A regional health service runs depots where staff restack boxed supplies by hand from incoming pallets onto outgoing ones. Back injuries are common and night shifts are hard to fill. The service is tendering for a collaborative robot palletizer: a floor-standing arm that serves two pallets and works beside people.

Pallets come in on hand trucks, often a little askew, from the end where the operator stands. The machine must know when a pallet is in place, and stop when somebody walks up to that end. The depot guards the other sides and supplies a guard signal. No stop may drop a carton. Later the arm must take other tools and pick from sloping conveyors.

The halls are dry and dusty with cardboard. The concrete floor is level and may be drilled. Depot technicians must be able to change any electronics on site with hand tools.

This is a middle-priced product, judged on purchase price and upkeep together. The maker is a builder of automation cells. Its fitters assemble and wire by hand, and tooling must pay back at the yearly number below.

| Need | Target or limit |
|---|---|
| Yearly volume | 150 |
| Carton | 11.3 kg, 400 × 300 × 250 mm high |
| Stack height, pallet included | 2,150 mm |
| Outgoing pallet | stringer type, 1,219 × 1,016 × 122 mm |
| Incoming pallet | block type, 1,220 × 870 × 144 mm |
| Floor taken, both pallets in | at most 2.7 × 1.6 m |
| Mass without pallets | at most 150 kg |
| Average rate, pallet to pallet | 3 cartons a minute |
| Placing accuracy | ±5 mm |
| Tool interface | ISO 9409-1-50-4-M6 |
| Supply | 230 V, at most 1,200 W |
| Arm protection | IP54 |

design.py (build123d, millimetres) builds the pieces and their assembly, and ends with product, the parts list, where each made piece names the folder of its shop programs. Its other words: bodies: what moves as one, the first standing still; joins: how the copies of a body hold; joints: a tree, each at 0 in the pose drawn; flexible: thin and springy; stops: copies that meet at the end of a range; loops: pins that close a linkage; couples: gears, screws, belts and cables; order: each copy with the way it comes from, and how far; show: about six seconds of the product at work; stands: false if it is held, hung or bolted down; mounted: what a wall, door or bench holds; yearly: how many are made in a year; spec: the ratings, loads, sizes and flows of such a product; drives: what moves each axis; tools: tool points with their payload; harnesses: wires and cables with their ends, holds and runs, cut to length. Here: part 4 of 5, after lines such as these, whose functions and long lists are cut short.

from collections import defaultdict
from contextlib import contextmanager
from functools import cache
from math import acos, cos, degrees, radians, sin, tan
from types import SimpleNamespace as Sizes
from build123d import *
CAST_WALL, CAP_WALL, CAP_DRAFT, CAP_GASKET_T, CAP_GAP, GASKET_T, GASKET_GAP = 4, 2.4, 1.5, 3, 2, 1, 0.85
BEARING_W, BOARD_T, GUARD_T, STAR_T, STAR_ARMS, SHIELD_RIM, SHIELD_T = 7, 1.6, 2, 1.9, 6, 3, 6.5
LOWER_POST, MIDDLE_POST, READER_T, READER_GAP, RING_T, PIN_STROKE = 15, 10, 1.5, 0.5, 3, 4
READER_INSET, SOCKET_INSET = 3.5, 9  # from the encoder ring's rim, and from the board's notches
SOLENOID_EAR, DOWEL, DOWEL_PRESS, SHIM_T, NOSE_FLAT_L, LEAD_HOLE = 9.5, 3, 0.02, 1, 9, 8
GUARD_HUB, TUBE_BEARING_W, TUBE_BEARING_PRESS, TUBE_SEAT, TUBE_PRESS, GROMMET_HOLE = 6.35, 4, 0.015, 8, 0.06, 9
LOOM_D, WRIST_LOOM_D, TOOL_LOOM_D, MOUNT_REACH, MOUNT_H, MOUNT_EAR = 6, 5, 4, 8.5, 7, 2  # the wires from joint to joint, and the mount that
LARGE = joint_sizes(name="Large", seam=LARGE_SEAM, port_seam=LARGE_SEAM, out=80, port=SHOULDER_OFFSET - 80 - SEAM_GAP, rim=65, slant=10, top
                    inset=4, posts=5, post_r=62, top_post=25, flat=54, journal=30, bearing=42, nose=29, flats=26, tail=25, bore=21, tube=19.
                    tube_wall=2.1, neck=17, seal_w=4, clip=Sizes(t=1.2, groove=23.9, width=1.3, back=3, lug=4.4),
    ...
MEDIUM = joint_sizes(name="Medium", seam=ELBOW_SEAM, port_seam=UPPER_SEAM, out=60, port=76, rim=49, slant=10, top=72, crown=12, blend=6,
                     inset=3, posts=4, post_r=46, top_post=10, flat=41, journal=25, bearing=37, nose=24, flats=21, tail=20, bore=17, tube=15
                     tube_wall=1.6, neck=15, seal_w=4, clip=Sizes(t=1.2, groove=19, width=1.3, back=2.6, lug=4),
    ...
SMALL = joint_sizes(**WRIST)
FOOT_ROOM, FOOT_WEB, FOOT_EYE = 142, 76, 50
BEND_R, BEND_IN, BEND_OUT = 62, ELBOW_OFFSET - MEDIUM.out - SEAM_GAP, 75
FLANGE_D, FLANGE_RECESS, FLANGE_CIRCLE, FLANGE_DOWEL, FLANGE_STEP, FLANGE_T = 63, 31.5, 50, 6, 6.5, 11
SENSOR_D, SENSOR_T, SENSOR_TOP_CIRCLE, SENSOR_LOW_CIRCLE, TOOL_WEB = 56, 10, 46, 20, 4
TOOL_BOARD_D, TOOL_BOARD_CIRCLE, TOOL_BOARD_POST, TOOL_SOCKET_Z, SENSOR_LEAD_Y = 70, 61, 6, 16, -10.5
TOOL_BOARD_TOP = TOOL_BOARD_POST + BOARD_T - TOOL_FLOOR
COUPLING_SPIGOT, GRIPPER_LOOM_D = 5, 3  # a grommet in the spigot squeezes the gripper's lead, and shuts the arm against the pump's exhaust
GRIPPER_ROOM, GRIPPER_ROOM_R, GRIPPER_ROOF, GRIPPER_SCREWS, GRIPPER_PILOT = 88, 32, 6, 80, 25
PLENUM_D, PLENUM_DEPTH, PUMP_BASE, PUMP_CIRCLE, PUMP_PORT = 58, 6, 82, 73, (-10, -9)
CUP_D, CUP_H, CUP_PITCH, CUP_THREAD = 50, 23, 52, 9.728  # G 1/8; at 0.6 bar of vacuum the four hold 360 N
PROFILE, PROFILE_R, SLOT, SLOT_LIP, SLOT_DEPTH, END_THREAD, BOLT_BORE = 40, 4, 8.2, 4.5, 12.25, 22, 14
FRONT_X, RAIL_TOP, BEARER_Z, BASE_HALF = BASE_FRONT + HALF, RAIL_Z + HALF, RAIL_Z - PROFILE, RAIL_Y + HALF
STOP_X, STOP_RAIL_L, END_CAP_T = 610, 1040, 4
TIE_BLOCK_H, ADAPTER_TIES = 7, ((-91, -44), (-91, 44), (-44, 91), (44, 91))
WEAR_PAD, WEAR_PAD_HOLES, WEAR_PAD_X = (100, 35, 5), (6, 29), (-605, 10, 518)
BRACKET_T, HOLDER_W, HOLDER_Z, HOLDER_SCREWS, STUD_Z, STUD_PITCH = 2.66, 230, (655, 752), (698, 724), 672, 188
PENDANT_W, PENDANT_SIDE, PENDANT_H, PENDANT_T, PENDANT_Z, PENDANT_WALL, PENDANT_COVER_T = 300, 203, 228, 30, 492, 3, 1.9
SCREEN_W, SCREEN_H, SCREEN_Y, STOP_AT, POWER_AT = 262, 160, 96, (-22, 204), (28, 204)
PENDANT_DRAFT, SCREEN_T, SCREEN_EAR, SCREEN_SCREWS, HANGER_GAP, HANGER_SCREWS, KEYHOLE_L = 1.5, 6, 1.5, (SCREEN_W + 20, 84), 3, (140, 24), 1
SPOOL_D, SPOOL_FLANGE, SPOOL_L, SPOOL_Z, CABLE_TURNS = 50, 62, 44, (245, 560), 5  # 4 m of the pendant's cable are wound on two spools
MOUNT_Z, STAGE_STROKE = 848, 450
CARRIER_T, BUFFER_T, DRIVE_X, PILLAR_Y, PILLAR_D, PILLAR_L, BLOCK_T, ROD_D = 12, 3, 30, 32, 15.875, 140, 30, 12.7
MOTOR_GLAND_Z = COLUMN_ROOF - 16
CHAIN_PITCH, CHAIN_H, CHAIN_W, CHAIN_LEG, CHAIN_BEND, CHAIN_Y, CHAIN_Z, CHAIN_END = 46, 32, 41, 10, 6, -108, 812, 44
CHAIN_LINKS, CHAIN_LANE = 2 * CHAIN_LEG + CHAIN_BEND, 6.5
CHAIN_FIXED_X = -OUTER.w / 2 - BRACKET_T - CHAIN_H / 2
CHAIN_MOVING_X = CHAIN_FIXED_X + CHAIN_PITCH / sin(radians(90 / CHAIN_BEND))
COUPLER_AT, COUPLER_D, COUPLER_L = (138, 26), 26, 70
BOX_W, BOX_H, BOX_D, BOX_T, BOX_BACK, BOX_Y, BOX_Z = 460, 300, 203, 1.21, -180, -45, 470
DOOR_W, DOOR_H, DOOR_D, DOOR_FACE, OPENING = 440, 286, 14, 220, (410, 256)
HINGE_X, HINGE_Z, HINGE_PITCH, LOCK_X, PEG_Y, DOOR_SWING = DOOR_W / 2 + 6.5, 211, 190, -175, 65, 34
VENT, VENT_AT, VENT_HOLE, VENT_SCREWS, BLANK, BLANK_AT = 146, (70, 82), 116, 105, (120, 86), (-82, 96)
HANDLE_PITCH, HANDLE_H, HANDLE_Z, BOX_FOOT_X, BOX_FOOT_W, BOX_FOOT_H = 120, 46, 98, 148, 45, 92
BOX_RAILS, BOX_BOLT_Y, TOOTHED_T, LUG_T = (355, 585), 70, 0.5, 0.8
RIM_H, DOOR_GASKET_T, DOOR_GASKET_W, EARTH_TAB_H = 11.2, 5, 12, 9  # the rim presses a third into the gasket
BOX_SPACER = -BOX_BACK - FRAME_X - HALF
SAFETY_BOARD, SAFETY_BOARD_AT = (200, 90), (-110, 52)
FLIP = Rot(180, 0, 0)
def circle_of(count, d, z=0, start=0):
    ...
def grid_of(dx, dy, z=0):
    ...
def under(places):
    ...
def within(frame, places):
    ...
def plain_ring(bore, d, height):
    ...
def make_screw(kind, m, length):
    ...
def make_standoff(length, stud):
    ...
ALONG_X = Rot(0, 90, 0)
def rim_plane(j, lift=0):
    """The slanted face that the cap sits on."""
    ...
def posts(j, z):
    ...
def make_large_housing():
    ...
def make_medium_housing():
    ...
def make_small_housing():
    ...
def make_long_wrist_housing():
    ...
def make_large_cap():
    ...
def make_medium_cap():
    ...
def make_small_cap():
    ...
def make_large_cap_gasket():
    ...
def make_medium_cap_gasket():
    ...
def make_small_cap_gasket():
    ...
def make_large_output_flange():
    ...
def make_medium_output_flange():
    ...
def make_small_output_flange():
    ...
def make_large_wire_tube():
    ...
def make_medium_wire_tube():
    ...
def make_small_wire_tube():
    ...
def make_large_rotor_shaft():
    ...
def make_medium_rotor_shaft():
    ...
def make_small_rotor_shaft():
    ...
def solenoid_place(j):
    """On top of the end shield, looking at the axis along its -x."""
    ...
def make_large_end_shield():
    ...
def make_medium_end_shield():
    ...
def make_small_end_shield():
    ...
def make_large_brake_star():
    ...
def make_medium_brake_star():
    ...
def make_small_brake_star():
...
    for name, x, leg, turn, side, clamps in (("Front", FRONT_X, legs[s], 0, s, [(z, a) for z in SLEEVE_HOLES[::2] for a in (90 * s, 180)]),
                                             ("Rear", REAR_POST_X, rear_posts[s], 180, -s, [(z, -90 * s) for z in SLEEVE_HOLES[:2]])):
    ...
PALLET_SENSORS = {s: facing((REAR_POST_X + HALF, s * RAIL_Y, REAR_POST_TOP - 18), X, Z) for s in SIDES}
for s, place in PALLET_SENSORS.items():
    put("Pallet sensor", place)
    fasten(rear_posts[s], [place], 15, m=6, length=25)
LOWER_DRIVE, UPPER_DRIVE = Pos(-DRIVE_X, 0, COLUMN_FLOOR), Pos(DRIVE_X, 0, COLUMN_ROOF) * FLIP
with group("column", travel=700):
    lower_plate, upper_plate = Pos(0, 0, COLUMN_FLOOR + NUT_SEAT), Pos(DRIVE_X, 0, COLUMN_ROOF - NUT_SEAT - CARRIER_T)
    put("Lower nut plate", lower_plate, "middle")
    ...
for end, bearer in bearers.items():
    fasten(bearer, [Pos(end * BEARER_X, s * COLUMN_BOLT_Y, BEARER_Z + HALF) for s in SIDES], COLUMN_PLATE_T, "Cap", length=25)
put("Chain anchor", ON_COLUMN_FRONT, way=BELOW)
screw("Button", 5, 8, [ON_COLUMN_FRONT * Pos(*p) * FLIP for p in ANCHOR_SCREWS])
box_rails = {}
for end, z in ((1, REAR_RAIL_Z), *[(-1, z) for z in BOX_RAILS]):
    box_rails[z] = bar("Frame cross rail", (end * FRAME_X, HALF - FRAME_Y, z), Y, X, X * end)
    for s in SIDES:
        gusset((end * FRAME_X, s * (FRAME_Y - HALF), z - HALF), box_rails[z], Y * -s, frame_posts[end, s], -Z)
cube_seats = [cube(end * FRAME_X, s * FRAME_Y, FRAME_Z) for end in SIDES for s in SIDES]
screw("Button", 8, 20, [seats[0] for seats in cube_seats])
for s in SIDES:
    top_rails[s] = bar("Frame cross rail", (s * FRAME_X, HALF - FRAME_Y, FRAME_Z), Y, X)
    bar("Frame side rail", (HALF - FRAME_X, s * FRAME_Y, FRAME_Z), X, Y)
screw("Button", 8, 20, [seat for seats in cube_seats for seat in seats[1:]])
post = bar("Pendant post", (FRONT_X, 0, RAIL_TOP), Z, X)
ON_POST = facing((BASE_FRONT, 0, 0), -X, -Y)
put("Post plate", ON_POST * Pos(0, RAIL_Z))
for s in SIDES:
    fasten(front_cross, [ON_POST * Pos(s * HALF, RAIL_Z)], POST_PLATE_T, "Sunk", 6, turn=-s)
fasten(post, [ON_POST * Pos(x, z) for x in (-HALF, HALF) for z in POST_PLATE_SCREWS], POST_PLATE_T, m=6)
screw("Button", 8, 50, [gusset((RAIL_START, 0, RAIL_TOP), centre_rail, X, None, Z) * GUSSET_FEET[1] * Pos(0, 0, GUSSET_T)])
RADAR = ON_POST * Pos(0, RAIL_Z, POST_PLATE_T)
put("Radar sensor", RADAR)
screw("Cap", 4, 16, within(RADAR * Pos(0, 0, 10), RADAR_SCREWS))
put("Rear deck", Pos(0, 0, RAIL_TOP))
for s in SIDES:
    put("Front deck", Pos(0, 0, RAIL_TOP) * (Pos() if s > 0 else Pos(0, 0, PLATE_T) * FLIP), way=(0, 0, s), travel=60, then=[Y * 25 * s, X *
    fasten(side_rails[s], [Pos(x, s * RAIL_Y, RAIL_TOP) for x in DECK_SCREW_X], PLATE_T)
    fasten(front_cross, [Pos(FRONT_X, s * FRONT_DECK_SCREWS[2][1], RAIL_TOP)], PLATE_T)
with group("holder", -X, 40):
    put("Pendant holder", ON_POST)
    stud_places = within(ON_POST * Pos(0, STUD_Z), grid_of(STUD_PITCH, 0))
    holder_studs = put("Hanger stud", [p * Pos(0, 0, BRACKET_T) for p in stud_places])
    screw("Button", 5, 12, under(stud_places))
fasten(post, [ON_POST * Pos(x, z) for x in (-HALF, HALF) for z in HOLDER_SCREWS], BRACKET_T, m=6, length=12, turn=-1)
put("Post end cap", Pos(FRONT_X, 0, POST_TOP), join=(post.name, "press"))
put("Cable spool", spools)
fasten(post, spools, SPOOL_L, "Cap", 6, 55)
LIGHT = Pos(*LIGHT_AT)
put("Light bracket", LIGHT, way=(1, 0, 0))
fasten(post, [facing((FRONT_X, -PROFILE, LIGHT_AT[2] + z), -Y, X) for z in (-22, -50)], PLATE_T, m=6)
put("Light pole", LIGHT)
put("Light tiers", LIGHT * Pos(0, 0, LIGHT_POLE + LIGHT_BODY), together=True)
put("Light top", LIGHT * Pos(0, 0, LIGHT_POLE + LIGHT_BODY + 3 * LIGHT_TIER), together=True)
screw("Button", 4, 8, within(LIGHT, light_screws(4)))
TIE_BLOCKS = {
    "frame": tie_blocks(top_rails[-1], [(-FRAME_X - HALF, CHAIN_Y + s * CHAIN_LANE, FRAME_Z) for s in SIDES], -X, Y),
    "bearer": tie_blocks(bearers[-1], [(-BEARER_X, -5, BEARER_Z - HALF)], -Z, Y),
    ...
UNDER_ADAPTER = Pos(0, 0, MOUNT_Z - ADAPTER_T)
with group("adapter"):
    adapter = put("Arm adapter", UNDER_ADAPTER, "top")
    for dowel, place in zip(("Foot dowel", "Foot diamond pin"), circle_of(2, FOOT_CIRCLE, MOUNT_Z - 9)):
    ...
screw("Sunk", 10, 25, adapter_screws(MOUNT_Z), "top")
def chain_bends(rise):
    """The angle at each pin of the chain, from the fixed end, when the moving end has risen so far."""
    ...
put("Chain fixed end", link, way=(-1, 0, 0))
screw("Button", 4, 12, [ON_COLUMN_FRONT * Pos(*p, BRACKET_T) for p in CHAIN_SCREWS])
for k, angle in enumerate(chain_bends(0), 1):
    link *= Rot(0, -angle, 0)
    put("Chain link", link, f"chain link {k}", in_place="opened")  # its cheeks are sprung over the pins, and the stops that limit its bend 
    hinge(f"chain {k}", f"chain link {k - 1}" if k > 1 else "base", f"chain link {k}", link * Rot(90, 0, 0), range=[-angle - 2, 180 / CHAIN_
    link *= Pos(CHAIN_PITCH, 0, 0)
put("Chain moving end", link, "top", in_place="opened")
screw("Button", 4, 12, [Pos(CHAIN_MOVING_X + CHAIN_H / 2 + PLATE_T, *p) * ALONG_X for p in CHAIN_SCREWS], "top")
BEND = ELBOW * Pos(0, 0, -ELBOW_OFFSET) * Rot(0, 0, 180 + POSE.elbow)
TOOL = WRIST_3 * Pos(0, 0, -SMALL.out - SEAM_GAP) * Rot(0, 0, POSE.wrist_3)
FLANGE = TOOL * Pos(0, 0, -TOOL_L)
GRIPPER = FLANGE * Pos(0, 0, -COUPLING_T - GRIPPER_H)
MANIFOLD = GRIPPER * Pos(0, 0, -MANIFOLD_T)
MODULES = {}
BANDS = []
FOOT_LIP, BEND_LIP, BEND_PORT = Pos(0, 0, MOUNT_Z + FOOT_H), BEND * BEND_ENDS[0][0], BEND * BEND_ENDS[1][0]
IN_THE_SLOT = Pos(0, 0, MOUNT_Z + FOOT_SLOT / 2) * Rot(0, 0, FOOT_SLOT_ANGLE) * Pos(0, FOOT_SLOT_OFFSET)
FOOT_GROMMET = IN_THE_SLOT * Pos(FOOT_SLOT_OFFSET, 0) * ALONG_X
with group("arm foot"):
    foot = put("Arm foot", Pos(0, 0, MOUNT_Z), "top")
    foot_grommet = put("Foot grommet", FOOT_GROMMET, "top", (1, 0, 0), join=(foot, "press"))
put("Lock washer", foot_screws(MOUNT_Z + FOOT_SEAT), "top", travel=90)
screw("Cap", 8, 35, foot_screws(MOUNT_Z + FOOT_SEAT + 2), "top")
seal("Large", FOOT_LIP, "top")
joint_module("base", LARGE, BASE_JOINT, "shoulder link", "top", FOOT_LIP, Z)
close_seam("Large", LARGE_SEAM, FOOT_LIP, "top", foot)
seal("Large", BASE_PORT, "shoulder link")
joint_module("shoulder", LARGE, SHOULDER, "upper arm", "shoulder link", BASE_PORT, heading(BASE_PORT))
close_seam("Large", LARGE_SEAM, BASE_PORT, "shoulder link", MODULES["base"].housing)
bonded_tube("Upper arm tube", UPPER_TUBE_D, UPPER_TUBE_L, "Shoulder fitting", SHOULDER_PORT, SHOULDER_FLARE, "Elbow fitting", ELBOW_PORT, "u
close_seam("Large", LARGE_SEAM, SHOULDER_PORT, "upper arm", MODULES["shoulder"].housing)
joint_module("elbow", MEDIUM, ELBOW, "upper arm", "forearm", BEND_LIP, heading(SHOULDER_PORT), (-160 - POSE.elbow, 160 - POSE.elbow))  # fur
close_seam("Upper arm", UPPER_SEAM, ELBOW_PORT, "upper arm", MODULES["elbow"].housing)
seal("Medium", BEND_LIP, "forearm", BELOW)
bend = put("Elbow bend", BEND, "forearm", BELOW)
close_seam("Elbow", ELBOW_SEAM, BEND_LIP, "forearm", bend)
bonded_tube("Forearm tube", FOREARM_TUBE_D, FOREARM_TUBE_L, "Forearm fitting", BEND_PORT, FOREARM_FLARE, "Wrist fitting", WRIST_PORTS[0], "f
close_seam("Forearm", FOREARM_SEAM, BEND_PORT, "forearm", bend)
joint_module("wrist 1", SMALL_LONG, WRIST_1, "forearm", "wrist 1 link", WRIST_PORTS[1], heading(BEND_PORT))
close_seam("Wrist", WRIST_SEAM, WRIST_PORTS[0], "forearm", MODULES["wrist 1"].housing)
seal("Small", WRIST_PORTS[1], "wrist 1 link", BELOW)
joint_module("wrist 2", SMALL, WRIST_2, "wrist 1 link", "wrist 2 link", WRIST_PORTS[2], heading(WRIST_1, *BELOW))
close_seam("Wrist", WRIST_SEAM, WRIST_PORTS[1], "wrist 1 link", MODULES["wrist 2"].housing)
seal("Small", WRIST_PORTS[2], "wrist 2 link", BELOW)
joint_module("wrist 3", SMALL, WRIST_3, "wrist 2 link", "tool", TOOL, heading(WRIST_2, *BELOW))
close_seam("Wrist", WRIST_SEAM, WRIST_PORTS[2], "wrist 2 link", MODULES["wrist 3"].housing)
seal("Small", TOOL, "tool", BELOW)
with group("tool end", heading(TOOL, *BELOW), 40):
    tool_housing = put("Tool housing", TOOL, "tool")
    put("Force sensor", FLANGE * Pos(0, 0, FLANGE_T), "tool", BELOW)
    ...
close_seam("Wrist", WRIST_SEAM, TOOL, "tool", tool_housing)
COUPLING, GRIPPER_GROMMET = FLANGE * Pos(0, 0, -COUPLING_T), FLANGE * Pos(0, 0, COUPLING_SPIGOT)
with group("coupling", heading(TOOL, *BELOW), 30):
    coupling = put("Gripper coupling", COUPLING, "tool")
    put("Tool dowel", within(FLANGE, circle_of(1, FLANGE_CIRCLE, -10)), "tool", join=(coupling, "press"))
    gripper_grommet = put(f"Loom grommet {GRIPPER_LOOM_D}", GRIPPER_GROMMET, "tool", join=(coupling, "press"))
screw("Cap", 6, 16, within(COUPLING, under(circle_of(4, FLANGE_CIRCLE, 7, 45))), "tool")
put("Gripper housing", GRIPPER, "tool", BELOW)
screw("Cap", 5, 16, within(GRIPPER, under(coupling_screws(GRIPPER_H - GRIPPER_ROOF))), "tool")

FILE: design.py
with group("manifold", heading(TOOL, *BELOW), 50):
    put("Gripper manifold", MANIFOLD, "tool")
    put("Pump gasket", GRIPPER, "tool")
    put("Vacuum pump", GRIPPER * Pos(0, 0, GASKET_GAP), "tool")
    screw("Cap", 4, 12, within(GRIPPER, circle_of(4, PUMP_CIRCLE, GASKET_GAP + 4)), "tool")
screw("Cap", 4, 20, within(MANIFOLD, under(grid_of(GRIPPER_SCREWS, GRIPPER_SCREWS, 5))), "tool")
for place in within(MANIFOLD, grid_of(CUP_PITCH, CUP_PITCH)):
    put("Cup nipple", place, "tool", BELOW)
    put("Suction cup", place, "tool", together=True)

# ---------------------------------------------------------------- control box
BOX = facing((BOX_BACK, BOX_Y, BOX_Z), -X, -Y)
DOOR, LOCK_AT = BOX * Pos(0, 0, DOOR_FACE), BOX * Pos(LOCK_X, 0, DOOR_FACE)
HINGES = [BOX * Pos(HINGE_X, s * HINGE_PITCH / 2, HINGE_Z) * Rot(-90, 0, 0) for s in SIDES]
INSIDE = Pos(0, 0, -BOX_T) * FLIP  # from a wall's outer face to its inner one
EARTH_TABS = (BOX * on_floor(130, 170) * INSIDE, DOOR * Pos(150, -60) * INSIDE)

BY_DOOR, gland_of = X * -240, {}
with group("control box", -X, 150):
    box_body = put("Box body", BOX)
    put("Clinch nut M4", [BOX * Pos(*at) * p for name, (at, _) in UNITS.items() for p in under(unit_screws(name))], join=(box_body, "press"))
    box_frame = put("Box front frame", BOX * Pos(0, 0, BOX_D), join=(box_body, "weld"))  # TIG, as are the corners, rims, feet and hinges
    for turn in (0, 180):
        put("Box rim", BOX * Pos(0, 0, BOX_D + BOX_T) * Rot(0, 0, turn), join=(box_frame, "weld"))
    put("Earth tab", EARTH_TABS[0], travel=30, then=[BY_DOOR], join=(box_body, "weld"))
    put("Box foot", [BOX * on_floor(s * BOX_FOOT_X, BOX_D / 2 + 2) * FLIP for s in SIDES], way=BELOW, join=(box_body, "weld"))
    put("Hinge pin half", [h * Pos(0, 0, -30) * Rot(0, 0, -90) for h in HINGES], way=(1, 0, 0), join=(box_frame, "weld"))
    put("Box handle", BOX * HANDLE)
    screw("Button", 6, 12, [BOX * HANDLE * p * INSIDE for p in grid_of(HANDLE_PITCH, 0)], clear=30, then=[BY_DOOR])
    put("Blanking plate", BOX * on_side(-1, *BLANK_AT))
    screw("Button", 4, 6, [BOX * on_side(-1, *BLANK_AT) * p * INSIDE for p in BLANK_SCREWS], clear=30, then=[Z * 20, BY_DOOR])
    FAN = BOX * on_side(1, *VENT_AT) * INSIDE
    put("Box fan", FAN, then=[Z * -20, BY_DOOR])
    for s, length, behind in ((-1, 16, 0), (1, 40, 25)):
        vent = BOX * on_side(s, *VENT_AT)
        put("Vent grille", vent)
        screw("Sunk", 4, length, within(vent, grid_of(VENT_SCREWS, VENT_SCREWS, 7)))
        put("Nut M4", within(vent * INSIDE, grid_of(VENT_SCREWS, VENT_SCREWS, behind)), travel=30, then=[Z * -20, BY_DOOR])
    screw("Button", 4, 6, within(BOX, FRONT_SCREWS))
    put("Nut M4", [BOX * p * INSIDE for p in FRONT_SCREWS], travel=40, then=[BY_DOOR])
    put("Blind plug M16", within(BOX, SPARE_ENTRIES))
    put("Panel nut M16", [BOX * p * INSIDE for p in SPARE_ENTRIES], travel=30, then=[BY_DOOR])
    put("Mains inlet", BOX * INLET, join=(box_body, "snap"))
    earth_stud, = screw("Button", 4, 12, [BOX * EARTH_STUD])
    put("Toothed lock washer", BOX * EARTH_STUD * INSIDE, travel=30, then=[Y * 20, BY_DOOR])  # bites through the coat
    put("Nut M4", BOX * EARTH_STUD * INSIDE * Pos(0, 0, TOOTHED_T), travel=30, then=[Y * 20, BY_DOOR])
    EARTH_LUG = BOX * EARTH_STUD * INSIDE * Pos(0, 0, TOOTHED_T + 3.2)
    for name, (cable, x) in GLANDS.items():
        gland_of[name] = put(f"Gland {cable}", BOX * on_floor(x, GLAND_Z))
        put("Panel nut M16", BOX * on_floor(x, GLAND_Z) * INSIDE, travel=30, then=[Y * (x / 10), BY_DOOR])
    for name, (at, _) in UNITS.items():
        put(name, BOX * Pos(*at, BOX_T), path=[[-110, 0, 0], [0, at[0], -at[1]], [-150, 0, 0]])
        screw("Button", 4, 6, within(BOX * Pos(*at, BOX_T + UNIT_EAR_T), unit_screws(name)), clear=BOX_D + 20)
    SAFETY = BOX * Pos(*SAFETY_BOARD_AT, BOX_T + 12)
    put("Board spacer", within(SAFETY, safety_board_screws(-12)), travel=70, then=[Y * -20, BY_DOOR])
    screw("Button", 3, 6, within(SAFETY, under(safety_board_screws(-12 - BOX_T))))
    put("Safety board", SAFETY, path=[[-110, 0, 0], [0, SAFETY_BOARD_AT[0], 0], [-150, 0, 0]])
    *_, last_in_box = screw("Button", 3, 6, within(SAFETY, safety_board_screws(BOARD_T)), clear=60, then=[Y * -20, BY_DOOR])
    put("Nut M4", EARTH_LUG * Pos(0, 0, LUG_T), travel=30, then=[Y * 20, BY_DOOR])  # clamps the earth wire's ring
for k, bolt in enumerate(within(BOX, BOX_BOLTS)):
    on_rail = bolt * Pos(0, 0, -BOX_T - BOX_SPACER)
    put("Box spacer", on_rail, way=(0, 1 if k > 1 else -1, 0), travel=60)
    fasten(box_rails[BOX_RAILS[k // 2]], [on_rail], BOX_T + BOX_SPACER, length=35, clear=BOX_D)
with group("door", turn={"at": spot(HINGES[0]), "axis": heading(HINGES[0]), "angle": 32}, path=[[0, 0, 25], [-8, 13, 0], [0, 0, 500]]):
    door = put("Box door", DOOR * FLIP, "door")
    put("Hinge socket half", HINGES, "door", (1, 0, 0), join=(door, "weld"))
    put("Earth tab", EARTH_TABS[1], "door", join=(door, "weld"))
    put("Door gasket", DOOR * INSIDE, "door", join=(door, "glue"))
    pegs = within(DOOR * Pos(0, PEG_Y), grid_of(STUD_PITCH, 0))
    put("Hanger stud", pegs, "door")
    screw("Button", 5, 12, [p * INSIDE for p in pegs], "door")
    barrel = put("Lock barrel", LOCK_AT, "door")
    lock_cam = put("Lock cam", LOCK_AT, "lock", together=True)
    put("Panel nut M16", LOCK_AT * INSIDE, "door")
    tongue = put("Lock tongue", LOCK_AT * Pos(0, 0, BOX_D - DOOR_FACE - 2.5) * Rot(0, 0, -90), "lock", BELOW)  # a quarter turn takes it behind the frame
    screw("Button", 4, 8, [LOCK_AT * Pos(0, 0, BOX_D - DOOR_FACE - 2.5) * FLIP], "lock")
hinge("door", "base", "door", HINGES[0], range=[0, DOOR_SWING], lifts_off=True, holds_by="hand")  # the post ends its swing; for service it lifts off, with its earth lead unplugged
hinge("lock", "door", "lock", LOCK_AT, range=[0, 90], holds_by=[barrel, lock_cam])

# ---------------------------------------------------------------- pendant
HANGER = ON_POST * Pos(0, PENDANT_Z, STUD_BASE + STUD_GROOVE - 0.02)
PENDANT_BACK = HANGER * Pos(0, 0, BRACKET_T + HANGER_GAP)
PENDANT = PENDANT_BACK * Pos(0, 0, PENDANT_COVER_T + GASKET_GAP)
INTO_PENDANT = PENDANT * PENDANT_GLAND
with group("pendant", path=[[0, 0, KEYHOLE_L], [-60, 0, 0]]):
    case = put("Pendant case", PENDANT)
    put("Insert M3", within(PENDANT, under([Pos(*p) for p in PENDANT_BOSSES] + SCREEN_BOSSES)), join=(case, "press"))  # knurled, and melted in
    pendant_gland = put("Gland 7", INTO_PENDANT)
    put("Panel nut M16", INTO_PENDANT * Pos(0, 0, -PENDANT_WALL) * FLIP, travel=20, then=[X * 40])
    put("Touch screen", PENDANT * Pos(0, SCREEN_Y, PENDANT_ROOM), way=BELOW)
    screw("Button", 3, 6, within(PENDANT * Pos(0, 0, -SCREEN_EAR), under(SCREEN_BOSSES)), clear=24)
    put("Stop button collar", PENDANT * Pos(*STOP_AT, PENDANT_T), join=(case, "glue"))
    for piece, at, lift, nut in (("Stop button", STOP_AT, 1, "Panel nut M16"), ("Power button", POWER_AT, 0, "Panel nut M12")):
        put(piece, PENDANT * Pos(*at, PENDANT_T + lift))
        put(nut, PENDANT * Pos(*at, PENDANT_ROOM) * FLIP)
    put("Pendant gasket", PENDANT_BACK * Pos(0, 0, PENDANT_COVER_T), way=BELOW)
    with group("pendant cover", X, 40):
        hanger = put("Pendant hanger", HANGER)
        put("Hanger spacer", within(HANGER, hanger_screws(BRACKET_T)))
        put("Pendant cover", PENDANT_BACK)
        screw("Button", 4, 8, within(PENDANT_BACK, hanger_screws(PENDANT_COVER_T)))
    screw("Button", 3, 8, [PENDANT_BACK * Pos(*p) * FLIP for p in PENDANT_BOSSES])
JOINS += [[hanger, stud, "rests"] for stud in holder_studs]

# ---------------------------------------------------------------- once wired: caps, bands, pallets
for module in MODULES.values():
    j, at = module.j, module.at
    put(f"{j.name} cap gasket", at * rim_plane(j).location, module.body, (sin(radians(j.slant)), 0, cos(radians(j.slant))), join=(module.housing, "glue"))  # self-adhesive
    put(f"{j.name} cap", at, module.body, travel=50)
    put("Sealing screw M3x8", within(at, posts(j, j.cap_seat + 2)), module.body, travel=33)
for piece, place, body, owner in BANDS:
    put(piece, place, body, join=(owner, "press"), in_place="opened")
put("Stringer pallet", Pos(STOP_X, -BASE_HALF - WEAR_PAD[2], 0), way=(0, -1, 0), travel=100)
put("Block pallet", Pos(STOP_X, BASE_HALF + WEAR_PAD[2], 0), way=(0, 1, 0), travel=100)


# ================================================================ wiring
# 230 V  inlet with switch and 6.3 A fuse -> both supplies; earth to the box's stud, its door and both supplies. Only 48 V and 24 V leave the box.
# 48 V   arm supply, 12.5 A -> safety board, 10 A fuse, two soft-starting transistor switches in series -> arm cable, through the chain -> coupler -> the six drive boards in turn
#        10 A plugs all the way; silicone wire, AWG16, and AWG18 (16 A) across the wrists, bears more than the supply can give
#        the drives never give rated torque at full speed together, and the computer slows the path so that the arm draws 9 A at most
#        each drive board feeds its motor (J3: 9.5, 7 or 3 A without end; 17, 11 or 4.5 A for seconds) and brake (J4), and carries the readers of both encoders; RS-485 runs beside the 48 V
# 48 V   arm supply -> safety board, 2 A fuse, not switched -> a core of its own through the arm -> tool board, 0.5 A: the pump runs on through every stop, but not when the mains fails
# 24 V   lift supply, 25 A -> lift driver -> both lift motors, 4.5 A each, with their brakes and absolute encoders
# 24 V   safety board's converter, 1.5 A, 2 A fuse -> computer, fan, pendant, stack light, radar, both pallet sensors, and J13: the line's carton sensor and conveyor release
# 24 V   tool board's converter, 1 A -> vacuum pump, force sensor and, through a 0.5 A resettable fuse, the tool socket
# Two stop channels, each with its own processor and force-guided relay. A coil is fed through one contact of the pendant's stop and one of the line's (J11 to J12), and holds on for
# half a second while the drives brake. Then its relay opens one of the arm's switches and one input of the lift's safe torque off, and all brakes fall in. Each processor reads one
# output of the radar and of the line's guard, its relay's back contact and the volts behind both switches; it drops its relay on a fault, or if the other processor disagrees.
HARNESSES = []
FREE_LENGTHS = {  # from end to hold and hold to hold; each takes the place of a 0 in its harness's runs
    "Base motor": (75,), "Base brake": (50,), "Shoulder motor": (75,), "Shoulder brake": (50,), "Elbow motor": (70,), "Elbow brake": (45,), "Wrist 1 motor": (65,),
    "Wrist 1 brake": (39,), "Wrist 2 motor": (65,), "Wrist 2 brake": (39,), "Wrist 3 motor": (65,), "Wrist 3 brake": (39,), "Base to shoulder": (55, 310, 75),
    "Upper arm": (55, 610, 55), "Forearm": (45, 745, 55), "Wrist 1 to wrist 2": (36, 215, 55), "Wrist 2 to wrist 3": (41, 236, 55), "Wrist 3 to tool": (34, 185, 50),
    "Force sensor": (40,), "Tool socket": (27,), "Gripper": (19, 112), "Foot": (75, 310, 110, 100, 75, 100, 140), "Mains": (57, 55, 292, 140), "Arm supply": (155,), "Lift supply": (140,),
    "Computer": (140,), "Lift control": (255,), "Fan": (365,), "Line links": (70,), "Arm cable": (215, 585, 330, 165), "Upper motor cable": (250, 580, 330, 268, 21.6),
    "Lower motor cable": (230, 475, 105), "Radar cable": (275, 390, 145, 135), "Left pallet cable": (220, 395, 300, 300, 215),
    "Right pallet cable": (315, 410, 300, 300, 215), "Light cable": (265, 245, 115, 175, 145, 145, 160), "Pendant cable": (225, 255, 115, 175, 145, 4150),
    "Pendant": (105, 65, 140, 115), "Door earth": (115,),
}


def harness(name, after, ends, runs, holds=None, **conductors):
    lengths = iter(FREE_LENGTHS[name])
    for run in runs:
        via = run["via"] if isinstance(run, dict) else run
        via[:] = [next(lengths) if stop == 0 else stop for stop in via]
    HARNESSES.append({"name": name, **({"after": after} if after else {}), "ends": ends, "holds": holds or {}, "runs": runs, **conductors})


def plug(board, ref, **words):
    return {"board": board, "ref": ref, **words}


def end_on(copy, place, by="lead", **words):
    return {"on": copy, "by": by, "at": spot(place), "out": heading(place), "row": heading(place, 1, 0, 0), **words}


def tie(copy, at, along):
    return {"tie": copy, "at": list(at), "along": list(along)}


def ties(blocks, d, along, aside=0):
    return [tie(copy, spot(place, 0, aside, TIE_BLOCK_H + d / 2 + 0.3), along) for copy, place in TIE_BLOCKS[blocks]]


def in_gland(copy, place, way=1):
    return {"by": copy, "at": spot(place, z=6), "along": heading(place, z=way)}


def straight_through(nets, size, amps):
    """Wires from end a to end b, pin for pin."""
    return [[net, f"a.{k}", f"b.{k}", f"{size} {colour}", 0.05 if "_" in net else amps] for k, (net, colour) in enumerate(nets, 1)]


ARM_BUS = (("+48V", "red"), ("GND", "black"), ("BUS_A", "white"), ("BUS_B", "blue"))
TOOL_BUS = (("+24V", "red"), ("GND", "black"), ("TOOL_A", "white"), ("TOOL_B", "blue"))


def over_the_edge(m, sector, aside=0, top=24):
    """From a socket of a drive board, over and down through its notch."""
    j, at = m.j, m.at * Rot(0, 0, sector * m.j.sector)
    return [spot(at, j.flat - 2, aside, j.board + top), spot(at, j.flat + 4.5, aside, j.board + top - 10), spot(at, j.flat + 4.5, aside, j.board)]


def arm_loom(amps, gauge=16):
    """Fine-stranded wires, twisted together and left without a sleeve, so that they can wind up."""
    wires = [[net, f"a.{k}", f"b.{k}", f"AWG{gauge if k < 3 else 22} silicone {colour}", amps if k < 3 else 0.05] for k, (net, colour) in enumerate(ARM_BUS, 1)]
    return wires + [["TOOL_48V", "a.5", "b.5", "AWG22 silicone orange", TOOL_AMPS]]


def by_the_port(m, slack=False):
    """A loom's end at a drive board: the way from the plug to its hold, and on from there. With slack, it makes half a turn in the port, which takes up part of the next joint's twist."""
    j, at = m.j, m.at
    x, bore = j.shield_edge + LOOM_D / 2 + 0.3, j.port_seam.cup / 2
    hold = tie(m.mount, spot(at, x, 0, j.deck + SHIELD_T + MOUNT_H / 2), heading(at, *BELOW))  # tied through the open port, before the link shuts it
    turn = [spot(at, x + (j.port - x) * share, bore * y, bore * z) for share, y, z in ((0.2, 0.55, 0.3), (0.3, 0.75, -0.2), (0.4, 0.4, -0.6), (0.5, 0, -0.35))]
    return Sizes(end=plug(m.board, "J1", fitted_in_place=True, keyed="by its reach"), near=over_the_edge(m, 0), hold={**hold, "after": m.guard},
                 far=[*(turn if slack else [spot(at, j.r, 0, 0.1 * j.board)]), spot(at, j.port - 2)])


def by_the_tube(m):
    j, at = m.j, m.at * Rot(0, 0, -m.j.sector)
    r = j.flat - SOCKET_INSET
    return Sizes(end=plug(m.board, "J2", fitted_in_place=True, keyed="by its reach"), near=[spot(at, r / 2, 3, min(j.board + 18 + r / 2, j.top - 5.8))],
                 hold={"by": m.grommet, "at": spot(at, z=j.guard + GUARD_HUB - 0.6), "along": heading(at, *BELOW)}, far=[spot(at, z=j.face)])


for name, m in MODULES.items():
    j, motor_side = m.j, m.at * Rot(0, 0, m.j.sector)
    leads = motor_side * Pos(j.lead_r, 0, j.deck - 2.5) * Rot(0, 0, 90)
    harness(f"{name} motor".capitalize(), m.guard, {"a": plug(m.board, "J3", fitted_in_place=True), "b": end_on(m.winding, leads, pitch=2.1)},
            [["a", 0, *over_the_edge(m, 1), spot(leads, z=9), "b"]], wires=straight_through(zip("UVW", ("brown", "black", "grey")), f"AWG{j.motor.awg} PTFE", j.motor.amps))
    leads = m.at * Pos(0, 0, j.deck) * solenoid_place(j) * Pos(9, -6, 4) * Rot(90, 0, 0)
    harness(f"{name} brake".capitalize(), m.guard, {"a": plug(m.board, "J4"), "b": end_on(m.solenoid, leads, pitch=1.5)},
            [["a", 0, *over_the_edge(m, -1, -10, 15), "b"]], wires=straight_through((("+48V", "red"), ("BRAKE", "black")), "AWG26 PTFE", 0.05))

base, shoulder, elbow, wrist_1, wrist_2, wrist_3 = MODULES.values()
ARM_AMPS, TOOL_AMPS = 9, 0.5
AT_THE_TOOL = Sizes(end=plug("Tool board-1", "J1", fitted_in_place=True, keyed="by its reach"), near=[spot(TOOL, *p) for p in ((10, -4, -10), (15, -14, -11), (25, -17, -15))],
                    hold=tie(tool_mount, spot(TOOL_MOUNT, MOUNT_REACH - 2.6, 0, MOUNT_H + TOOL_LOOM_D / 2 + 0.3), heading(TOOL_MOUNT, -1, 0, 0)),
                    far=[spot(TOOL, *p) for p in ((28, 11, -18), (16, 22, -16), (0, 18, -13), (-4, 6, -10))])
TOOL_LOOM = [["TOOL_48V>+48V", "a.5", "b.1", "AWG22 silicone orange", TOOL_AMPS], *straight_through(ARM_BUS, "AWG22 silicone", TOOL_AMPS)[1:]]
LINK_RUNS = (  # name, from, the way between, to, wires, and the step that it is laid at
    ("Base to shoulder", by_the_port(base, slack=True), [], by_the_tube(shoulder), arm_loom(ARM_AMPS), "@shoulder joint"),
    ("Upper arm", by_the_port(shoulder), [], by_the_port(elbow), arm_loom(ARM_AMPS), "@elbow joint"),
    ("Forearm", by_the_tube(elbow), [spot(BEND, 0.3 * BEND_R, 0, 0.3 * BEND_R), spot(BEND_PORT)], by_the_port(wrist_1), arm_loom(3 * SMALL.motor.amps), "@wrist 1 joint"),
    ("Wrist 1 to wrist 2", by_the_tube(wrist_1), [], by_the_port(wrist_2, slack=True), arm_loom(2 * SMALL.motor.amps, 18), "@wrist 2 joint"),
    ("Wrist 2 to wrist 3", by_the_tube(wrist_2), [], by_the_port(wrist_3, slack=True), arm_loom(SMALL.motor.amps, 18), "@wrist 3 joint"),
    ("Wrist 3 to tool", by_the_tube(wrist_3), [], AT_THE_TOOL, TOOL_LOOM, "@wrist 3 joint"),
)
for name, a, between, b, wires, after in LINK_RUNS:
    harness(name, after, {"a": a.end, "b": b.end}, [{"via": ["a", 0, *a.near, "c", 0, *a.far, *between, *b.far[::-1], "d", 0, *b.near[::-1], "b"], "cover": "twisted"}],
            {"c": a.hold, "d": {**b.hold, "along": [-v for v in b.hold["along"]]}}, wires=wires)

harness("Force sensor", "Tool socket-1", {"a": plug("Tool board-1", "J3", fitted_in_place=True), "b": end_on("Force sensor-1", FLANGE * Pos(0, SENSOR_LEAD_Y, FLANGE_T + SENSOR_T - 0.5), pitch=1)},
        [["a", 0, spot(TOOL, 0, SENSOR_LEAD_Y - 7, TOOL_BOARD_TOP + 14), spot(TOOL, 0, SENSOR_LEAD_Y, TOOL_BOARD_TOP), "b"]], wires=straight_through(TOOL_BUS, "AWG28 PTFE", 0.05))
SOCKET_PINS = zip("TOOL_A TOOL_B IN_1 IN_0 +24VIO OUT_1 OUT_0 GND".split(), "white brown green yellow grey pink blue red".split())
harness("Tool socket", "Tool socket-1", {"a": plug("Tool board-1", "J4", fitted_in_place=True), "b": end_on("Tool socket-1", TOOL * TOOL_SOCKET * Pos(0, 0, -6) * Rot(180, 0, 90), pitch=0.8)},
        [["a", 0, spot(TOOL, -22, 0, TOOL_BOARD_TOP + 14), "b"]], wires=straight_through(SOCKET_PINS, "AWG28 PTFE", 0.3))
harness("Gripper", "Standoff 6-1", {"a": plug("Tool board-1", "J2"), "b": end_on("Vacuum pump-1", GRIPPER * Pos(0, 19, 18 + GASKET_GAP), "JST PH 4", fitted_in_place=True)},
        [{"via": ["a", 0, "g", 0, spot(COUPLING), spot(GRIPPER, 14, -4, 38), spot(GRIPPER, 26, 14, 37), spot(GRIPPER, 10, 22, 35), "b"], "cover": "sleeve"}],
        {"g": {"by": gripper_grommet, "at": spot(GRIPPER_GROMMET, z=-0.6), "along": heading(GRIPPER_GROMMET, *BELOW), "after": "@coupling"}},
        wires=straight_through(TOOL_BUS, "AWG26 silicone", 0.6))

# Out of the foot, round it, and into the coupler
COUPLER_ENDS = [UNDER_ADAPTER * Pos(*COUPLER_AT, COUPLER_D / 2 + 2) * Rot(-90 * s, 0, 0) * Pos(0, 0, COUPLER_L / 2) for s in SIDES]
round_the_foot = {f"t{k}": tie(adapter, (1.05 * x, 1.05 * y, MOUNT_Z + 3.7), Vector(y, -x).normalized()) for k, (x, y) in enumerate(ADAPTER_TIES)}
AT_THE_BASE = by_the_tube(base)
harness("Foot", "@base joint", {"a": AT_THE_BASE.end, "b": end_on("Arm coupler-1", COUPLER_ENDS[1], "M23 6", drawn="Arm coupler-1", fitted_in_place=True)},
        [{"via": ["a", 0, *AT_THE_BASE.near, "c", 0, *AT_THE_BASE.far, [0, 0, MOUNT_Z + FOOT_WEB - 10], spot(IN_THE_SLOT, 20, -6, 8), "g"], "cover": "twisted"},
         {"via": ["g", *[stop for hold in round_the_foot for stop in (0, hold)], 0, [122, 108, MOUNT_Z + 4], "b"], "cover": "blue sleeve"}],
        {"c": AT_THE_BASE.hold, "g": {"by": foot_grommet, "at": spot(FOOT_GROMMET), "along": heading(FOOT_GROMMET)}, **round_the_foot}, wires=arm_loom(ARM_AMPS))


def terminals(unit, x, pitch=7):
    at, (_, height, depth) = UNITS[unit]
    return end_on(f"{unit}-1", BOX * Pos(at[0] + x, at[1] + 10 - height / 2, BOX_T + depth + 8), "ferrule", pitch=pitch)


def in_box(*points):
    return [spot(BOX, *p) for p in points]


def box_gland(name):
    return in_gland(gland_of[name], BOX * on_floor(GLANDS[name][1], GLAND_Z))


def gland_y(name):
    return BOX_Y - GLANDS[name][1]


def cable(kind, d, cores):
    return [{"kind": kind, "d": d, "from": "a", "to": "b", "cores": [[net, str(k), str(k), colour, amps] for k, (net, colour, amps) in enumerate(cores, 1)]}]


# In the box
SAFETY_1, GLAND_X, BOX_FLOOR = "Safety board-1", BOX_BACK - GLAND_Z, BOX_Z - BOX_H / 2
harness("Mains", last_in_box, {"inlet": end_on("Mains inlet-1", BOX * INLET * Pos(0, 0, -26) * FLIP, "spade 4.8", pitch=8), "arm": terminals("Arm supply", 22), "lift": terminals("Lift supply", 22),
                          "earth": {**end_on(earth_stud, EARTH_LUG * Rot(0, -90, 0), "ring M4"), "row": [0, 0, 1]}},
        [["inlet", 0, "y"], ["y", 0, "lift"], {"via": ["y", 0, *in_box((110, -110, 88), (60, -116, 80), (-20, -108, 78)), "arm"], "cover": "sleeve"}, ["inlet", 0, *in_box((180, -90, 150), (160, -130, 172)), "earth"]],
        {"y": {"at": spot(BOX, 165, -87, 92), "along": [0, 1, 0]}},
        wires=[[net, f"inlet.{k}", f"{unit}.{k}", f"0.75 mm2 {colour}", amps] for unit in ("arm", "lift") for k, (net, colour, amps) in enumerate((("L", "brown", 3), ("N", "blue", 3), ("PE", "green-yellow", 0)), 1)]
        + [["PE", "inlet.3", "earth.1", "0.75 mm2 green-yellow"]])
harness("Door earth", last_in_box, {end: end_on(f"Earth tab-{k}", tab * Pos(0, 0, EARTH_TAB_H), "spade 6.3") for k, (end, tab) in enumerate(zip("ab", EARTH_TABS), 1)},
        [["a", 0, *in_box((135, -90, 150)), "b"]], wires=[["PE", "a.1", "b.1", "1.5 mm2 flex green-yellow"]])
for name, a, b, way, nets, size, amps in (
        ("Arm supply", terminals("Arm supply", -22), plug(SAFETY_1, "J1"), [(-112, -35, 78)], ARM_BUS[:2], "1.5 mm2", 10.5),
        ("Lift supply", terminals("Lift supply", -22), terminals("Lift driver", -30), [(100, -35, 80)], TOOL_BUS[:2], "4 mm2", 10),
        ("Computer", plug(SAFETY_1, "J8"), terminals("Computer", 0, 4), [(10, 45, 76)], (*TOOL_BUS[:2], ("CELL_A", "green"), ("CELL_B", "yellow"), *ARM_BUS[2:]), 0.14, 0.7),
        ("Lift control", plug(SAFETY_1, "J9", keyed="coding pins"), end_on("Lift driver-1", BOX * Pos(*UNITS["Lift driver"][0], BOX_T + 34) * Pos(0, 39), "pluggable 3.81 5"), [(-20, 95, 75), (110, 98, 78)],
         (("ENABLE_1", "orange"), ("ENABLE_2", "violet"), ("GND", "black"), ("CELL_A", "green"), ("CELL_B", "yellow")), 0.25, 0.05),
        ("Fan", plug(SAFETY_1, "J10"), end_on("Box fan-1", FAN * Pos(0, -60, 14) * Rot(90, 0, 0), pitch=2), [(-70, 120, 70), (170, 138, 82)], TOOL_BUS[:2], "AWG24", 0.13)):
    run = ["a", 0, *in_box(*way), "b"]
    if len(nets) > 2:  # data lines pass the motor cables, so they are screened
        harness(name, last_in_box, {"a": a, "b": b}, [run], cables=cable(f"{len(nets)}x{size} screened cable", 4.8, [(net, colour, 0.05 if "_" in net else amps) for net, colour in nets]))
    else:
        harness(name, last_in_box, {"a": a, "b": b}, [{"via": run, "cover": "twisted"}], wires=straight_through(nets, size, amps))
LINE_LINKS = (("STOP_1>LOOP_1", "white"), ("STOP_2>LOOP_2", "grey"), ("+24V>GUARD_1", "brown"), ("+24V>GUARD_2", "pink"))  # the line's stop contacts and guard take their place
harness("Line links", last_in_box, {"a": plug(SAFETY_1, "J11", keyed="coding pins"), "b": plug(SAFETY_1, "J12", keyed="coding pins")},
        [["a", 0, *in_box((-146, 87, 58)), "b"]], wires=straight_through(LINE_LINKS, "AWG22", 0.05))

# Through the energy chain
def through_the_chain(name, side, a, inside, b, beyond, conductors, **holds):
    y, top, behind = CHAIN_Y + side * CHAIN_LANE, CHAIN_Z + CHAIN_END - 4, BOX_BACK + BOX_SPACER / 2
    holds.update(g=box_gland(name), rail=ties("frame", GLANDS[name][0], Z)[side > 0], fixed=tie("Chain fixed end-1", (CHAIN_FIXED_X, y, top), -Z), moving=tie("Chain moving end-1", (CHAIN_MOVING_X, y, top), -Z))
    up_behind_the_box = [[(GLAND_X + behind) / 2, (gland_y(name) + y) / 2, BOX_FLOOR - 80], [behind, y, BOX_FLOOR]]
    harness(f"{name} cable".capitalize(), "Box spacer-4", {"a": a, "b": b},
            [["a", 0, *in_box(*inside), "g", 0, *up_behind_the_box, "rail", 0, [behind - 10, y, top], [(behind + CHAIN_FIXED_X) / 2 - 5, y, top + 45], "fixed"],
             {"via": ["fixed", CHAIN_LINKS * CHAIN_PITCH + 2 * CHAIN_END - 8, "moving"], "chain": True}, ["moving", 0, *beyond, "b"]], holds, cables=conductors)


# The motor cables are 2 x 0.75 + 3 x 2 x 0.25 and the arm cable 2 x 1.5 + 3 x 0.5, named by their thin cores
MOTOR_CORES = (("M+", "red 0.75 mm2", 4.5), ("M-", "black 0.75 mm2", 4.5), ("BRAKE+", "pink", 0.25), ("BRAKE-", "grey", 0.25), ("+5V", "brown", 0.08), ("0V", "white", 0.08),
               ("PLACE_A", "green", 0.01), ("PLACE_B", "yellow", 0.01))
ARM_CORES = (("ARM_48V>+48V", "red 1.5 mm2", ARM_AMPS), ("GND", "black 1.5 mm2", ARM_AMPS + TOOL_AMPS), ("BUS_A", "white", 0.05), ("BUS_B", "blue", 0.05), ("TOOL_48V", "orange", TOOL_AMPS))
through_the_chain("arm", 1, plug(SAFETY_1, "J2", fitted_in_place=True), [(-25, -30, 92)], end_on("Arm coupler-1", COUPLER_ENDS[0], "M23 6", drawn="Arm coupler-1", fitted_in_place=True),
                  [[98, -100, MOUNT_Z + 36], [128, -82, MOUNT_Z + 18], [COUPLER_AT[0], -45, MOUNT_Z + 3]],
                  cable("5x0.5 screened chain cable", 8, ARM_CORES))
through_the_chain("upper motor", -1, terminals("Lift driver", -8, 3.5), [(90, -50, 100)], end_on("Lift motor-2", Pos(DRIVE_X + 19, 0, MOTOR_GLAND_Z) * ALONG_X, "mould"),
                  [[106, -116, MOUNT_Z + 36], [136, -110, MOUNT_Z], [134, -60, MOTOR_GLAND_Z + 5], [116, -8, MOTOR_GLAND_Z], "column", 0], cable("8x0.25 screened chain cable", 7, MOTOR_CORES), column=in_gland(column_gland, COLUMN_GLAND, -1))


# Under the deck, and along the centre rail to the post
def along_the_base(name, a, inside, way, b, conductors):
    """way: points and ties."""
    holds, run = {"g": box_gland(name)}, ["a", 0, *in_box(*inside), "g", 0]
    for stop in way:
        if isinstance(stop, dict):
            run += [f"t{len(holds)}", 0]
            holds[run[-2]] = stop
        else:
            run.append(list(stop))
    harness(f"{name} cable".capitalize(), "Box spacer-4", {"a": a, "b": b}, [run + ["b"]], holds, cables=conductors)


def through_the_deck(name):
    return GLAND_X, gland_y(name), RAIL_TOP


def sensor_cores(*signals):
    return [("+24V", "brown", 0.1), ("GND", "blue", 0.1), *[(net, colour, 0.01) for net, colour in zip(signals, ("black", "white"))]]


def field_plug(ref):
    return plug(SAFETY_1, ref, fitted_in_place=True, keyed="coding pins")


along_the_base("lower motor", terminals("Lift driver", 22, 3.5), [(150, -40, 110)],
               [through_the_deck("lower motor"), (-215, -90, 62), *ties("bearer", 7, X)],
               end_on("Lift motor-1", LOWER_DRIVE * Pos(0, 0, PILLAR_L - 128) * FLIP, "mould"), cable("8x0.25 screened chain cable", 7, MOTOR_CORES))
along_the_base("radar", field_plug("J6"), [(0, 5, 110)],
               [through_the_deck("radar"), (-330, -50, 95), *ties("under the rail", 5, -X), (-650, -3, 78)],
               end_on("Radar sensor-1", RADAR * Pos(0, -19, 19) * Rot(90, 0, 0), "mould"), cable("4x0.25 cable", 5, sensor_cores("CLEAR_1", "CLEAR_2")))
for s, name, ref, inside in ((1, "left pallet", "J5", (-195, -30, 92)), (-1, "right pallet", "J7", (15, 15, 122))):
    along_the_base(name, field_plug(ref), [inside], [through_the_deck(name), (-240, s * 185, 55), *ties(("side", s), 5, X), (545, s * 175, 90)],
                   end_on(f"Pallet sensor-{1 if s < 0 else 2}", PALLET_SENSORS[s] * Pos(-35, 15 * s, 7.5) * Rot(-90 * s, 0, 0), "mould"), cable("3x0.25 cable", 5, sensor_cores(name.split()[0].upper())))


def up_the_post(side, d):
    return [(-310, 25 + 12 * side, 185), *ties("on the rail", d, -X, side * 3.3), (-582, side * 4 - 10, 192), *ties("post", d, Z, -side * 3.3)]


along_the_base("light", field_plug("J4"), [(-140, -40, 112)], up_the_post(-1, 5), end_on("Light pole-1", LIGHT * FLIP, "mould"),
               cable("4x0.25 cable", 5, [("+24V", "brown", 0.13), ("RED", "red", 0.04), ("AMBER", "yellow", 0.04), ("GREEN", "green", 0.04)]))
PENDANT_CORES = [("+24V", "red", 0.35), ("GND", "black", 0.35), ("CELL_A", "green", 0.05), ("CELL_B", "yellow", 0.05), ("+24V", "brown", 0.03), ("STOP_1", "white", 0.03),
                 ("+24V", "pink", 0.03), ("STOP_2", "grey", 0.03), ("+24V", "violet", 0.01), ("POWER", "blue", 0.01)]
WOUND_R = SPOOL_D / 2 + 4
ON_THE_SPOOLS = [(FRONT_X + WOUND_R * cos(radians(180 * half + a)), -PROFILE - 4 - 3.6 * half, SPOOL_Z[1 - half % 2] + WOUND_R * sin(radians(180 * half + a)))
                 for half in range(2 * CABLE_TURNS) for a in range(0, 181, 45)]
along_the_base("pendant", field_plug("J3"), [(-110, -35, 95)], [*up_the_post(1, 7)[:-1], *ON_THE_SPOOLS, spot(INTO_PENDANT, z=70)], end_on(pendant_gland, INTO_PENDANT * Pos(0, 0, 20), "mould"),
               cable("10x0.25 cable", 7, PENDANT_CORES))
sockets = lambda at, r: PENDANT * Pos(*at, PENDANT_T - 16) * Rot(90, 0, 0) * Pos(0, 0, r)
harness("Pendant", "Panel nut M12-1", {"a": end_on(pendant_gland, INTO_PENDANT * Pos(0, 0, -8) * FLIP, pitch=0.9), "screen": end_on("Touch screen-1", PENDANT * Pos(0, SCREEN_Y, PENDANT_T - 14) * Rot(0, 90, 90), "JST PH 4", keyed="by its reach"),
                                       "stop": end_on("Stop button-1", sockets(STOP_AT, 7), "JST PH 4"), "power": end_on("Power button-1", sockets(POWER_AT, 5), "JST PH 2")},
        [["a", 0, "y"], ["y", 0, "screen"], ["y", 0, spot(PENDANT, 10, 160, 9), "stop"], ["y", 0, spot(PENDANT, 34, 160, 9), "power"]],
        {"y": {"at": spot(PENDANT, 60, 95, 10), "along": [0, 0.8, 0.6]}},
        wires=[[net, f"a.{k}", to, f"AWG26 PTFE {colour}", amps] for k, ((net, colour, amps), to) in enumerate(zip(PENDANT_CORES, [f"{end}.{pin}" for end, pins in (("screen", 4), ("stop", 4), ("power", 2)) for pin in range(1, pins + 1)]), 1)])


AXES = ("base", "shoulder", "elbow", "wrist 1", "wrist 2", "wrist 3")
CYCLE = [  # seconds, the column's rise, the six axes
    (1.6, 280, 62, 65, 10, 98, 18, 28),  # over the block pallet
    (0.9, 0, 62, 89, 1, 113, 18, 28),  # down, to pick from the first layer
    (0.9, 280, 62, 65, 10, 98, 18, 28),
    (1.8, 600, -81, 82, -40, 65, 18, 81),  # across, turning the load
    (0.8, 400, -81, 90, -42, 71, 18, 81),  # down, to set it on the far corner of the other pallet's third layer
    (1.6, 0, 0, 0, 0, 0, 0, 0),
]
SHOW, before = [], [0] * 7
for seconds, *target in CYCLE:
    for part in range(1, 9):
        rise, *angles = (a + (b - a) * sin(radians(90 * part / 8)) ** 2 for a, b in zip(before, target))
        pins = {f"chain {k}": b - a for k, (a, b) in enumerate(zip(chain_bends(0), chain_bends(rise)), 1) if k not in (1, CHAIN_LINKS - 8)}
        move = {"lower lift": rise / 2, "upper lift": rise / 2, **dict(zip(AXES, angles)), **pins}
        SHOW.append({"move": {joint: round(value, 3) for joint, value in move.items()}, "seconds": seconds / 8, "steady": True})
    before = target


def made(folder, material, finish):
    return {"folder": folder, "material": material, "finish": finish}


def bought(name, material=None, finish=None, grams=None, threads=None, prop=None):
    entry = {"bought": name, "material": material, "finish": finish, "grams": grams, "threads": threads, "prop": prop}
    return {word: value for word, value in entry.items() if value}


def copies(piece, shape):
    return [place * shape for place in PLACES[piece]]


if __name__ == "__main__":
    assembly = Compound(children=[
        *copies("Standoff 6", make_standoff(6, 4)),  # Standoff 6
        *copies("Standoff 10", make_standoff(10, 6)),  # Standoff 10
        *copies("Standoff 15", make_standoff(15, 8)),  # Standoff 15
        *copies("Standoff 25", make_standoff(25, 6)),  # Standoff 25
        *copies("Large housing", make_large_housing()),  # Large housing
        *copies("Medium housing", make_medium_housing()),  # Medium housing
        *copies("Small housing", make_small_housing()),  # Small housing
        *copies("Long wrist housing", make_long_wrist_housing()),  # Long wrist housing
        *copies("Large cap", make_large_cap()),  # Large cap
        *copies("Medium cap", make_medium_cap()),  # Medium cap
        *copies("Small cap", make_small_cap()),  # Small cap
        *copies("Large cap gasket", make_large_cap_gasket()),  # Large cap gasket
        *copies("Medium cap gasket", make_medium_cap_gasket()),  # Medium cap gasket
        *copies("Small cap gasket", make_small_cap_gasket()),  # Small cap gasket
        *copies("Large output flange", make_large_output_flange()),  # Large output flange
        *copies("Medium output flange", make_medium_output_flange()),  # Medium output flange
        *copies("Small output flange", make_small_output_flange()),  # Small output flange
        *copies("Large wire tube", make_large_wire_tube()),  # Large wire tube
        *copies("Medium wire tube", make_medium_wire_tube()),  # Medium wire tube
        *copies("Small wire tube", make_small_wire_tube()),  # Small wire tube
        *copies("Large rotor shaft", make_large_rotor_shaft()),  # Large rotor shaft
        *copies("Medium rotor shaft", make_medium_rotor_shaft()),  # Medium rotor shaft
        *copies("Small rotor shaft", make_small_rotor_shaft()),  # Small rotor shaft
        *copies("Large end shield", make_large_end_shield()),  # Large end shield
        *copies("Medium end shield", make_medium_end_shield()),  # Medium end shield
        *copies("Small end shield", make_small_end_shield()),  # Small end shield
        *copies("Lead grommet", plain_ring(6.8, LEAD_HOLE + 0.4, SHIELD_T + 1.5)),  # Lead grommet
        *copies("Large brake star", make_large_brake_star()),  # Large brake star
        *copies("Medium brake star", make_medium_brake_star()),  # Medium brake star
        *copies("Small brake star", make_small_brake_star()),  # Small brake star
        *copies("Large guard plate", make_large_guard_plate()),  # Large guard plate
        *copies("Medium guard plate", make_medium_guard_plate()),  # Medium guard plate
        *copies("Small guard plate", make_small_guard_plate()),  # Small guard plate
        *copies("Large drive board", make_large_drive_board()),  # Large drive board
        *copies("Medium drive board", make_medium_drive_board()),  # Medium drive board
        *copies("Small drive board", make_small_drive_board()),  # Small drive board
        *copies("Large circular spline", reducer_case(LARGE)),  # Large circular spline
        *copies("Medium circular spline", reducer_case(MEDIUM)),  # Medium circular spline
        *copies("Small circular spline", reducer_case(SMALL)),  # Small circular spline
        *copies("Large flexspline", reducer_output(LARGE)),  # Large flexspline
        *copies("Medium flexspline", reducer_output(MEDIUM)),  # Medium flexspline
        *copies("Small flexspline", reducer_output(SMALL)),  # Small flexspline
        *copies("Large wave generator", wave_generator(LARGE)),  # Large wave generator
        *copies("Medium wave generator", wave_generator(MEDIUM)),  # Medium wave generator
        *copies("Small wave generator", wave_generator(SMALL)),  # Small wave generator
        *copies("Large stator", stator_stack(LARGE)),  # Large stator
        *copies("Medium stator", stator_stack(MEDIUM)),  # Medium stator
        *copies("Small stator", stator_stack(SMALL)),  # Small stator
        *copies("Large end winding", stator_winding(LARGE)),  # Large end winding
        *copies("Medium end winding", stator_winding(MEDIUM)),  # Medium end winding
        *copies("Small end winding", stator_winding(SMALL)),  # Small end winding
        *copies("Large rotor", rotor_magnets(LARGE)),  # Large rotor
        *copies("Medium rotor", rotor_magnets(MEDIUM)),  # Medium rotor
        *copies("Small rotor", rotor_magnets(SMALL)),  # Small rotor
        *copies("Large bearing inner ring", bearing_ring(LARGE.journal, LARGE.bearing, BEARING_W, False)),  # Large bearing inner ring
        *copies("Medium bearing inner ring", bearing_ring(MEDIUM.journal, MEDIUM.bearing, BEARING_W, False)),  # Medium bearing inner ring
        *copies("Small bearing inner ring", bearing_ring(SMALL.journal, SMALL.bearing, BEARING_W, False)),  # Small bearing inner ring
        *copies("Large bearing outer ring", bearing_ring(LARGE.journal, LARGE.bearing, BEARING_W, True)),  # Large bearing outer ring
        *copies("Medium bearing outer ring", bearing_ring(MEDIUM.journal, MEDIUM.bearing, BEARING_W, True)),  # Medium bearing outer ring
        *copies("Small bearing outer ring", bearing_ring(SMALL.journal, SMALL.bearing, BEARING_W, True)),  # Small bearing outer ring
        *copies("Large preload wave washer", plain_ring(LARGE.bearing - 4.5, LARGE.bearing - 0.8, 1.2)),  # Large preload wave washer
        *copies("Medium preload wave washer", plain_ring(MEDIUM.bearing - 4.5, MEDIUM.bearing - 0.8, 1.2)),  # Medium preload wave washer
        *copies("Small preload wave washer", plain_ring(SMALL.bearing - 4.5, SMALL.bearing - 0.8, 1.2)),  # Small preload wave washer
        *copies("Large motor encoder ring", plain_ring(LARGE.tail, LARGE.ring, RING_T)),  # Large motor encoder ring
        *copies("Medium motor encoder ring", plain_ring(MEDIUM.tail, MEDIUM.ring, RING_T)),  # Medium motor encoder ring
        *copies("Small motor encoder ring", plain_ring(SMALL.tail, SMALL.ring, RING_T)),  # Small motor encoder ring
        *copies("Large brake spring", disc_spring(LARGE.spring)),  # Large brake spring
        *copies("Medium brake spring", disc_spring(MEDIUM.spring)),  # Medium brake spring
        *copies("Small brake spring", disc_spring(SMALL.spring)),  # Small brake spring
        *copies("Large brake shim washer", plain_ring(LARGE.tail + 0.1, LARGE.spring.shim, SHIM_T)),  # Large brake shim washer
        *copies("Medium brake shim washer", plain_ring(MEDIUM.tail + 0.1, MEDIUM.spring.shim, SHIM_T)),  # Medium brake shim washer
        *copies("Small brake shim washer", plain_ring(SMALL.tail + 0.1, SMALL.spring.shim, SHIM_T)),  # Small brake shim washer
        *copies("Large circlip", circlip(LARGE)),  # Large circlip
        *copies("Medium circlip", circlip(MEDIUM)),  # Medium circlip
        *copies("Small circlip", circlip(SMALL)),  # Small circlip
        *copies("Large shaft seal", shaft_seal(LARGE)),  # Large shaft seal
        *copies("Medium shaft seal", shaft_seal(MEDIUM)),  # Medium shaft seal
        *copies("Small shaft seal", shaft_seal(SMALL)),  # Small shaft seal
        *copies("Large tube bearing inner ring", tube_bearing_ring(LARGE, False)),  # Large tube bearing inner ring
        *copies("Medium tube bearing inner ring", tube_bearing_ring(MEDIUM, False)),  # Medium tube bearing inner ring
        *copies("Small tube bearing inner ring", tube_bearing_ring(SMALL, False)),  # Small tube bearing inner ring
        *copies("Large tube bearing outer ring", tube_bearing_ring(LARGE, True)),  # Large tube bearing outer ring
        *copies("Medium tube bearing outer ring", tube_bearing_ring(MEDIUM, True)),  # Medium tube bearing outer ring
        *copies("Small tube bearing outer ring", tube_bearing_ring(SMALL, True)),  # Small tube bearing outer ring
        *copies("Loom grommet 6", loom_grommet(LOOM_D)),  # Loom grommet 6
        *copies("Loom grommet 5", loom_grommet(WRIST_LOOM_D)),  # Loom grommet 5
        *copies("Loom grommet 4", loom_grommet(TOOL_LOOM_D)),  # Loom grommet 4
        *copies("Loom grommet 3", loom_grommet(GRIPPER_LOOM_D)),  # Loom grommet 3
        *copies("Tie mount", make_tie_mount()),  # Tie mount
        *copies("Large joint encoder ring", joint_encoder_ring(LARGE)),  # Large joint encoder ring
        *copies("Medium joint encoder ring", joint_encoder_ring(MEDIUM)),  # Medium joint encoder ring
        *copies("Small joint encoder ring", joint_encoder_ring(SMALL)),  # Small joint encoder ring
        *copies("Set screw M3x5", make_set_screw()),  # Set screw M3x5
        *copies("Sealing screw M3x8", make_screw("ISO7380", 3, 8)),  # Sealing screw M3x8
        *copies("Encoder reader", make_encoder_reader()),  # Encoder reader
        *copies("Brake solenoid", make_brake_solenoid()),  # Brake solenoid
        *copies("Brake pin", make_brake_pin()),  # Brake pin
        *copies("Large slide ring", make_large_slide_ring()),  # Large slide ring
        *copies("Medium slide ring", make_medium_slide_ring()),  # Medium slide ring
        *copies("Small slide ring", make_small_slide_ring()),  # Small slide ring
        *copies("Large seal ring", make_large_seal_ring()),  # Large seal ring
        *copies("Medium seal ring", make_medium_seal_ring()),  # Medium seal ring
        *copies("Small seal ring", make_small_seal_ring()),  # Small seal ring
        *copies("Large seam band", make_large_seam_band()),  # Large seam band
        *copies("Upper arm seam band", make_upper_arm_seam_band()),  # Upper arm seam band
        *copies("Elbow seam band", make_elbow_seam_band()),  # Elbow seam band
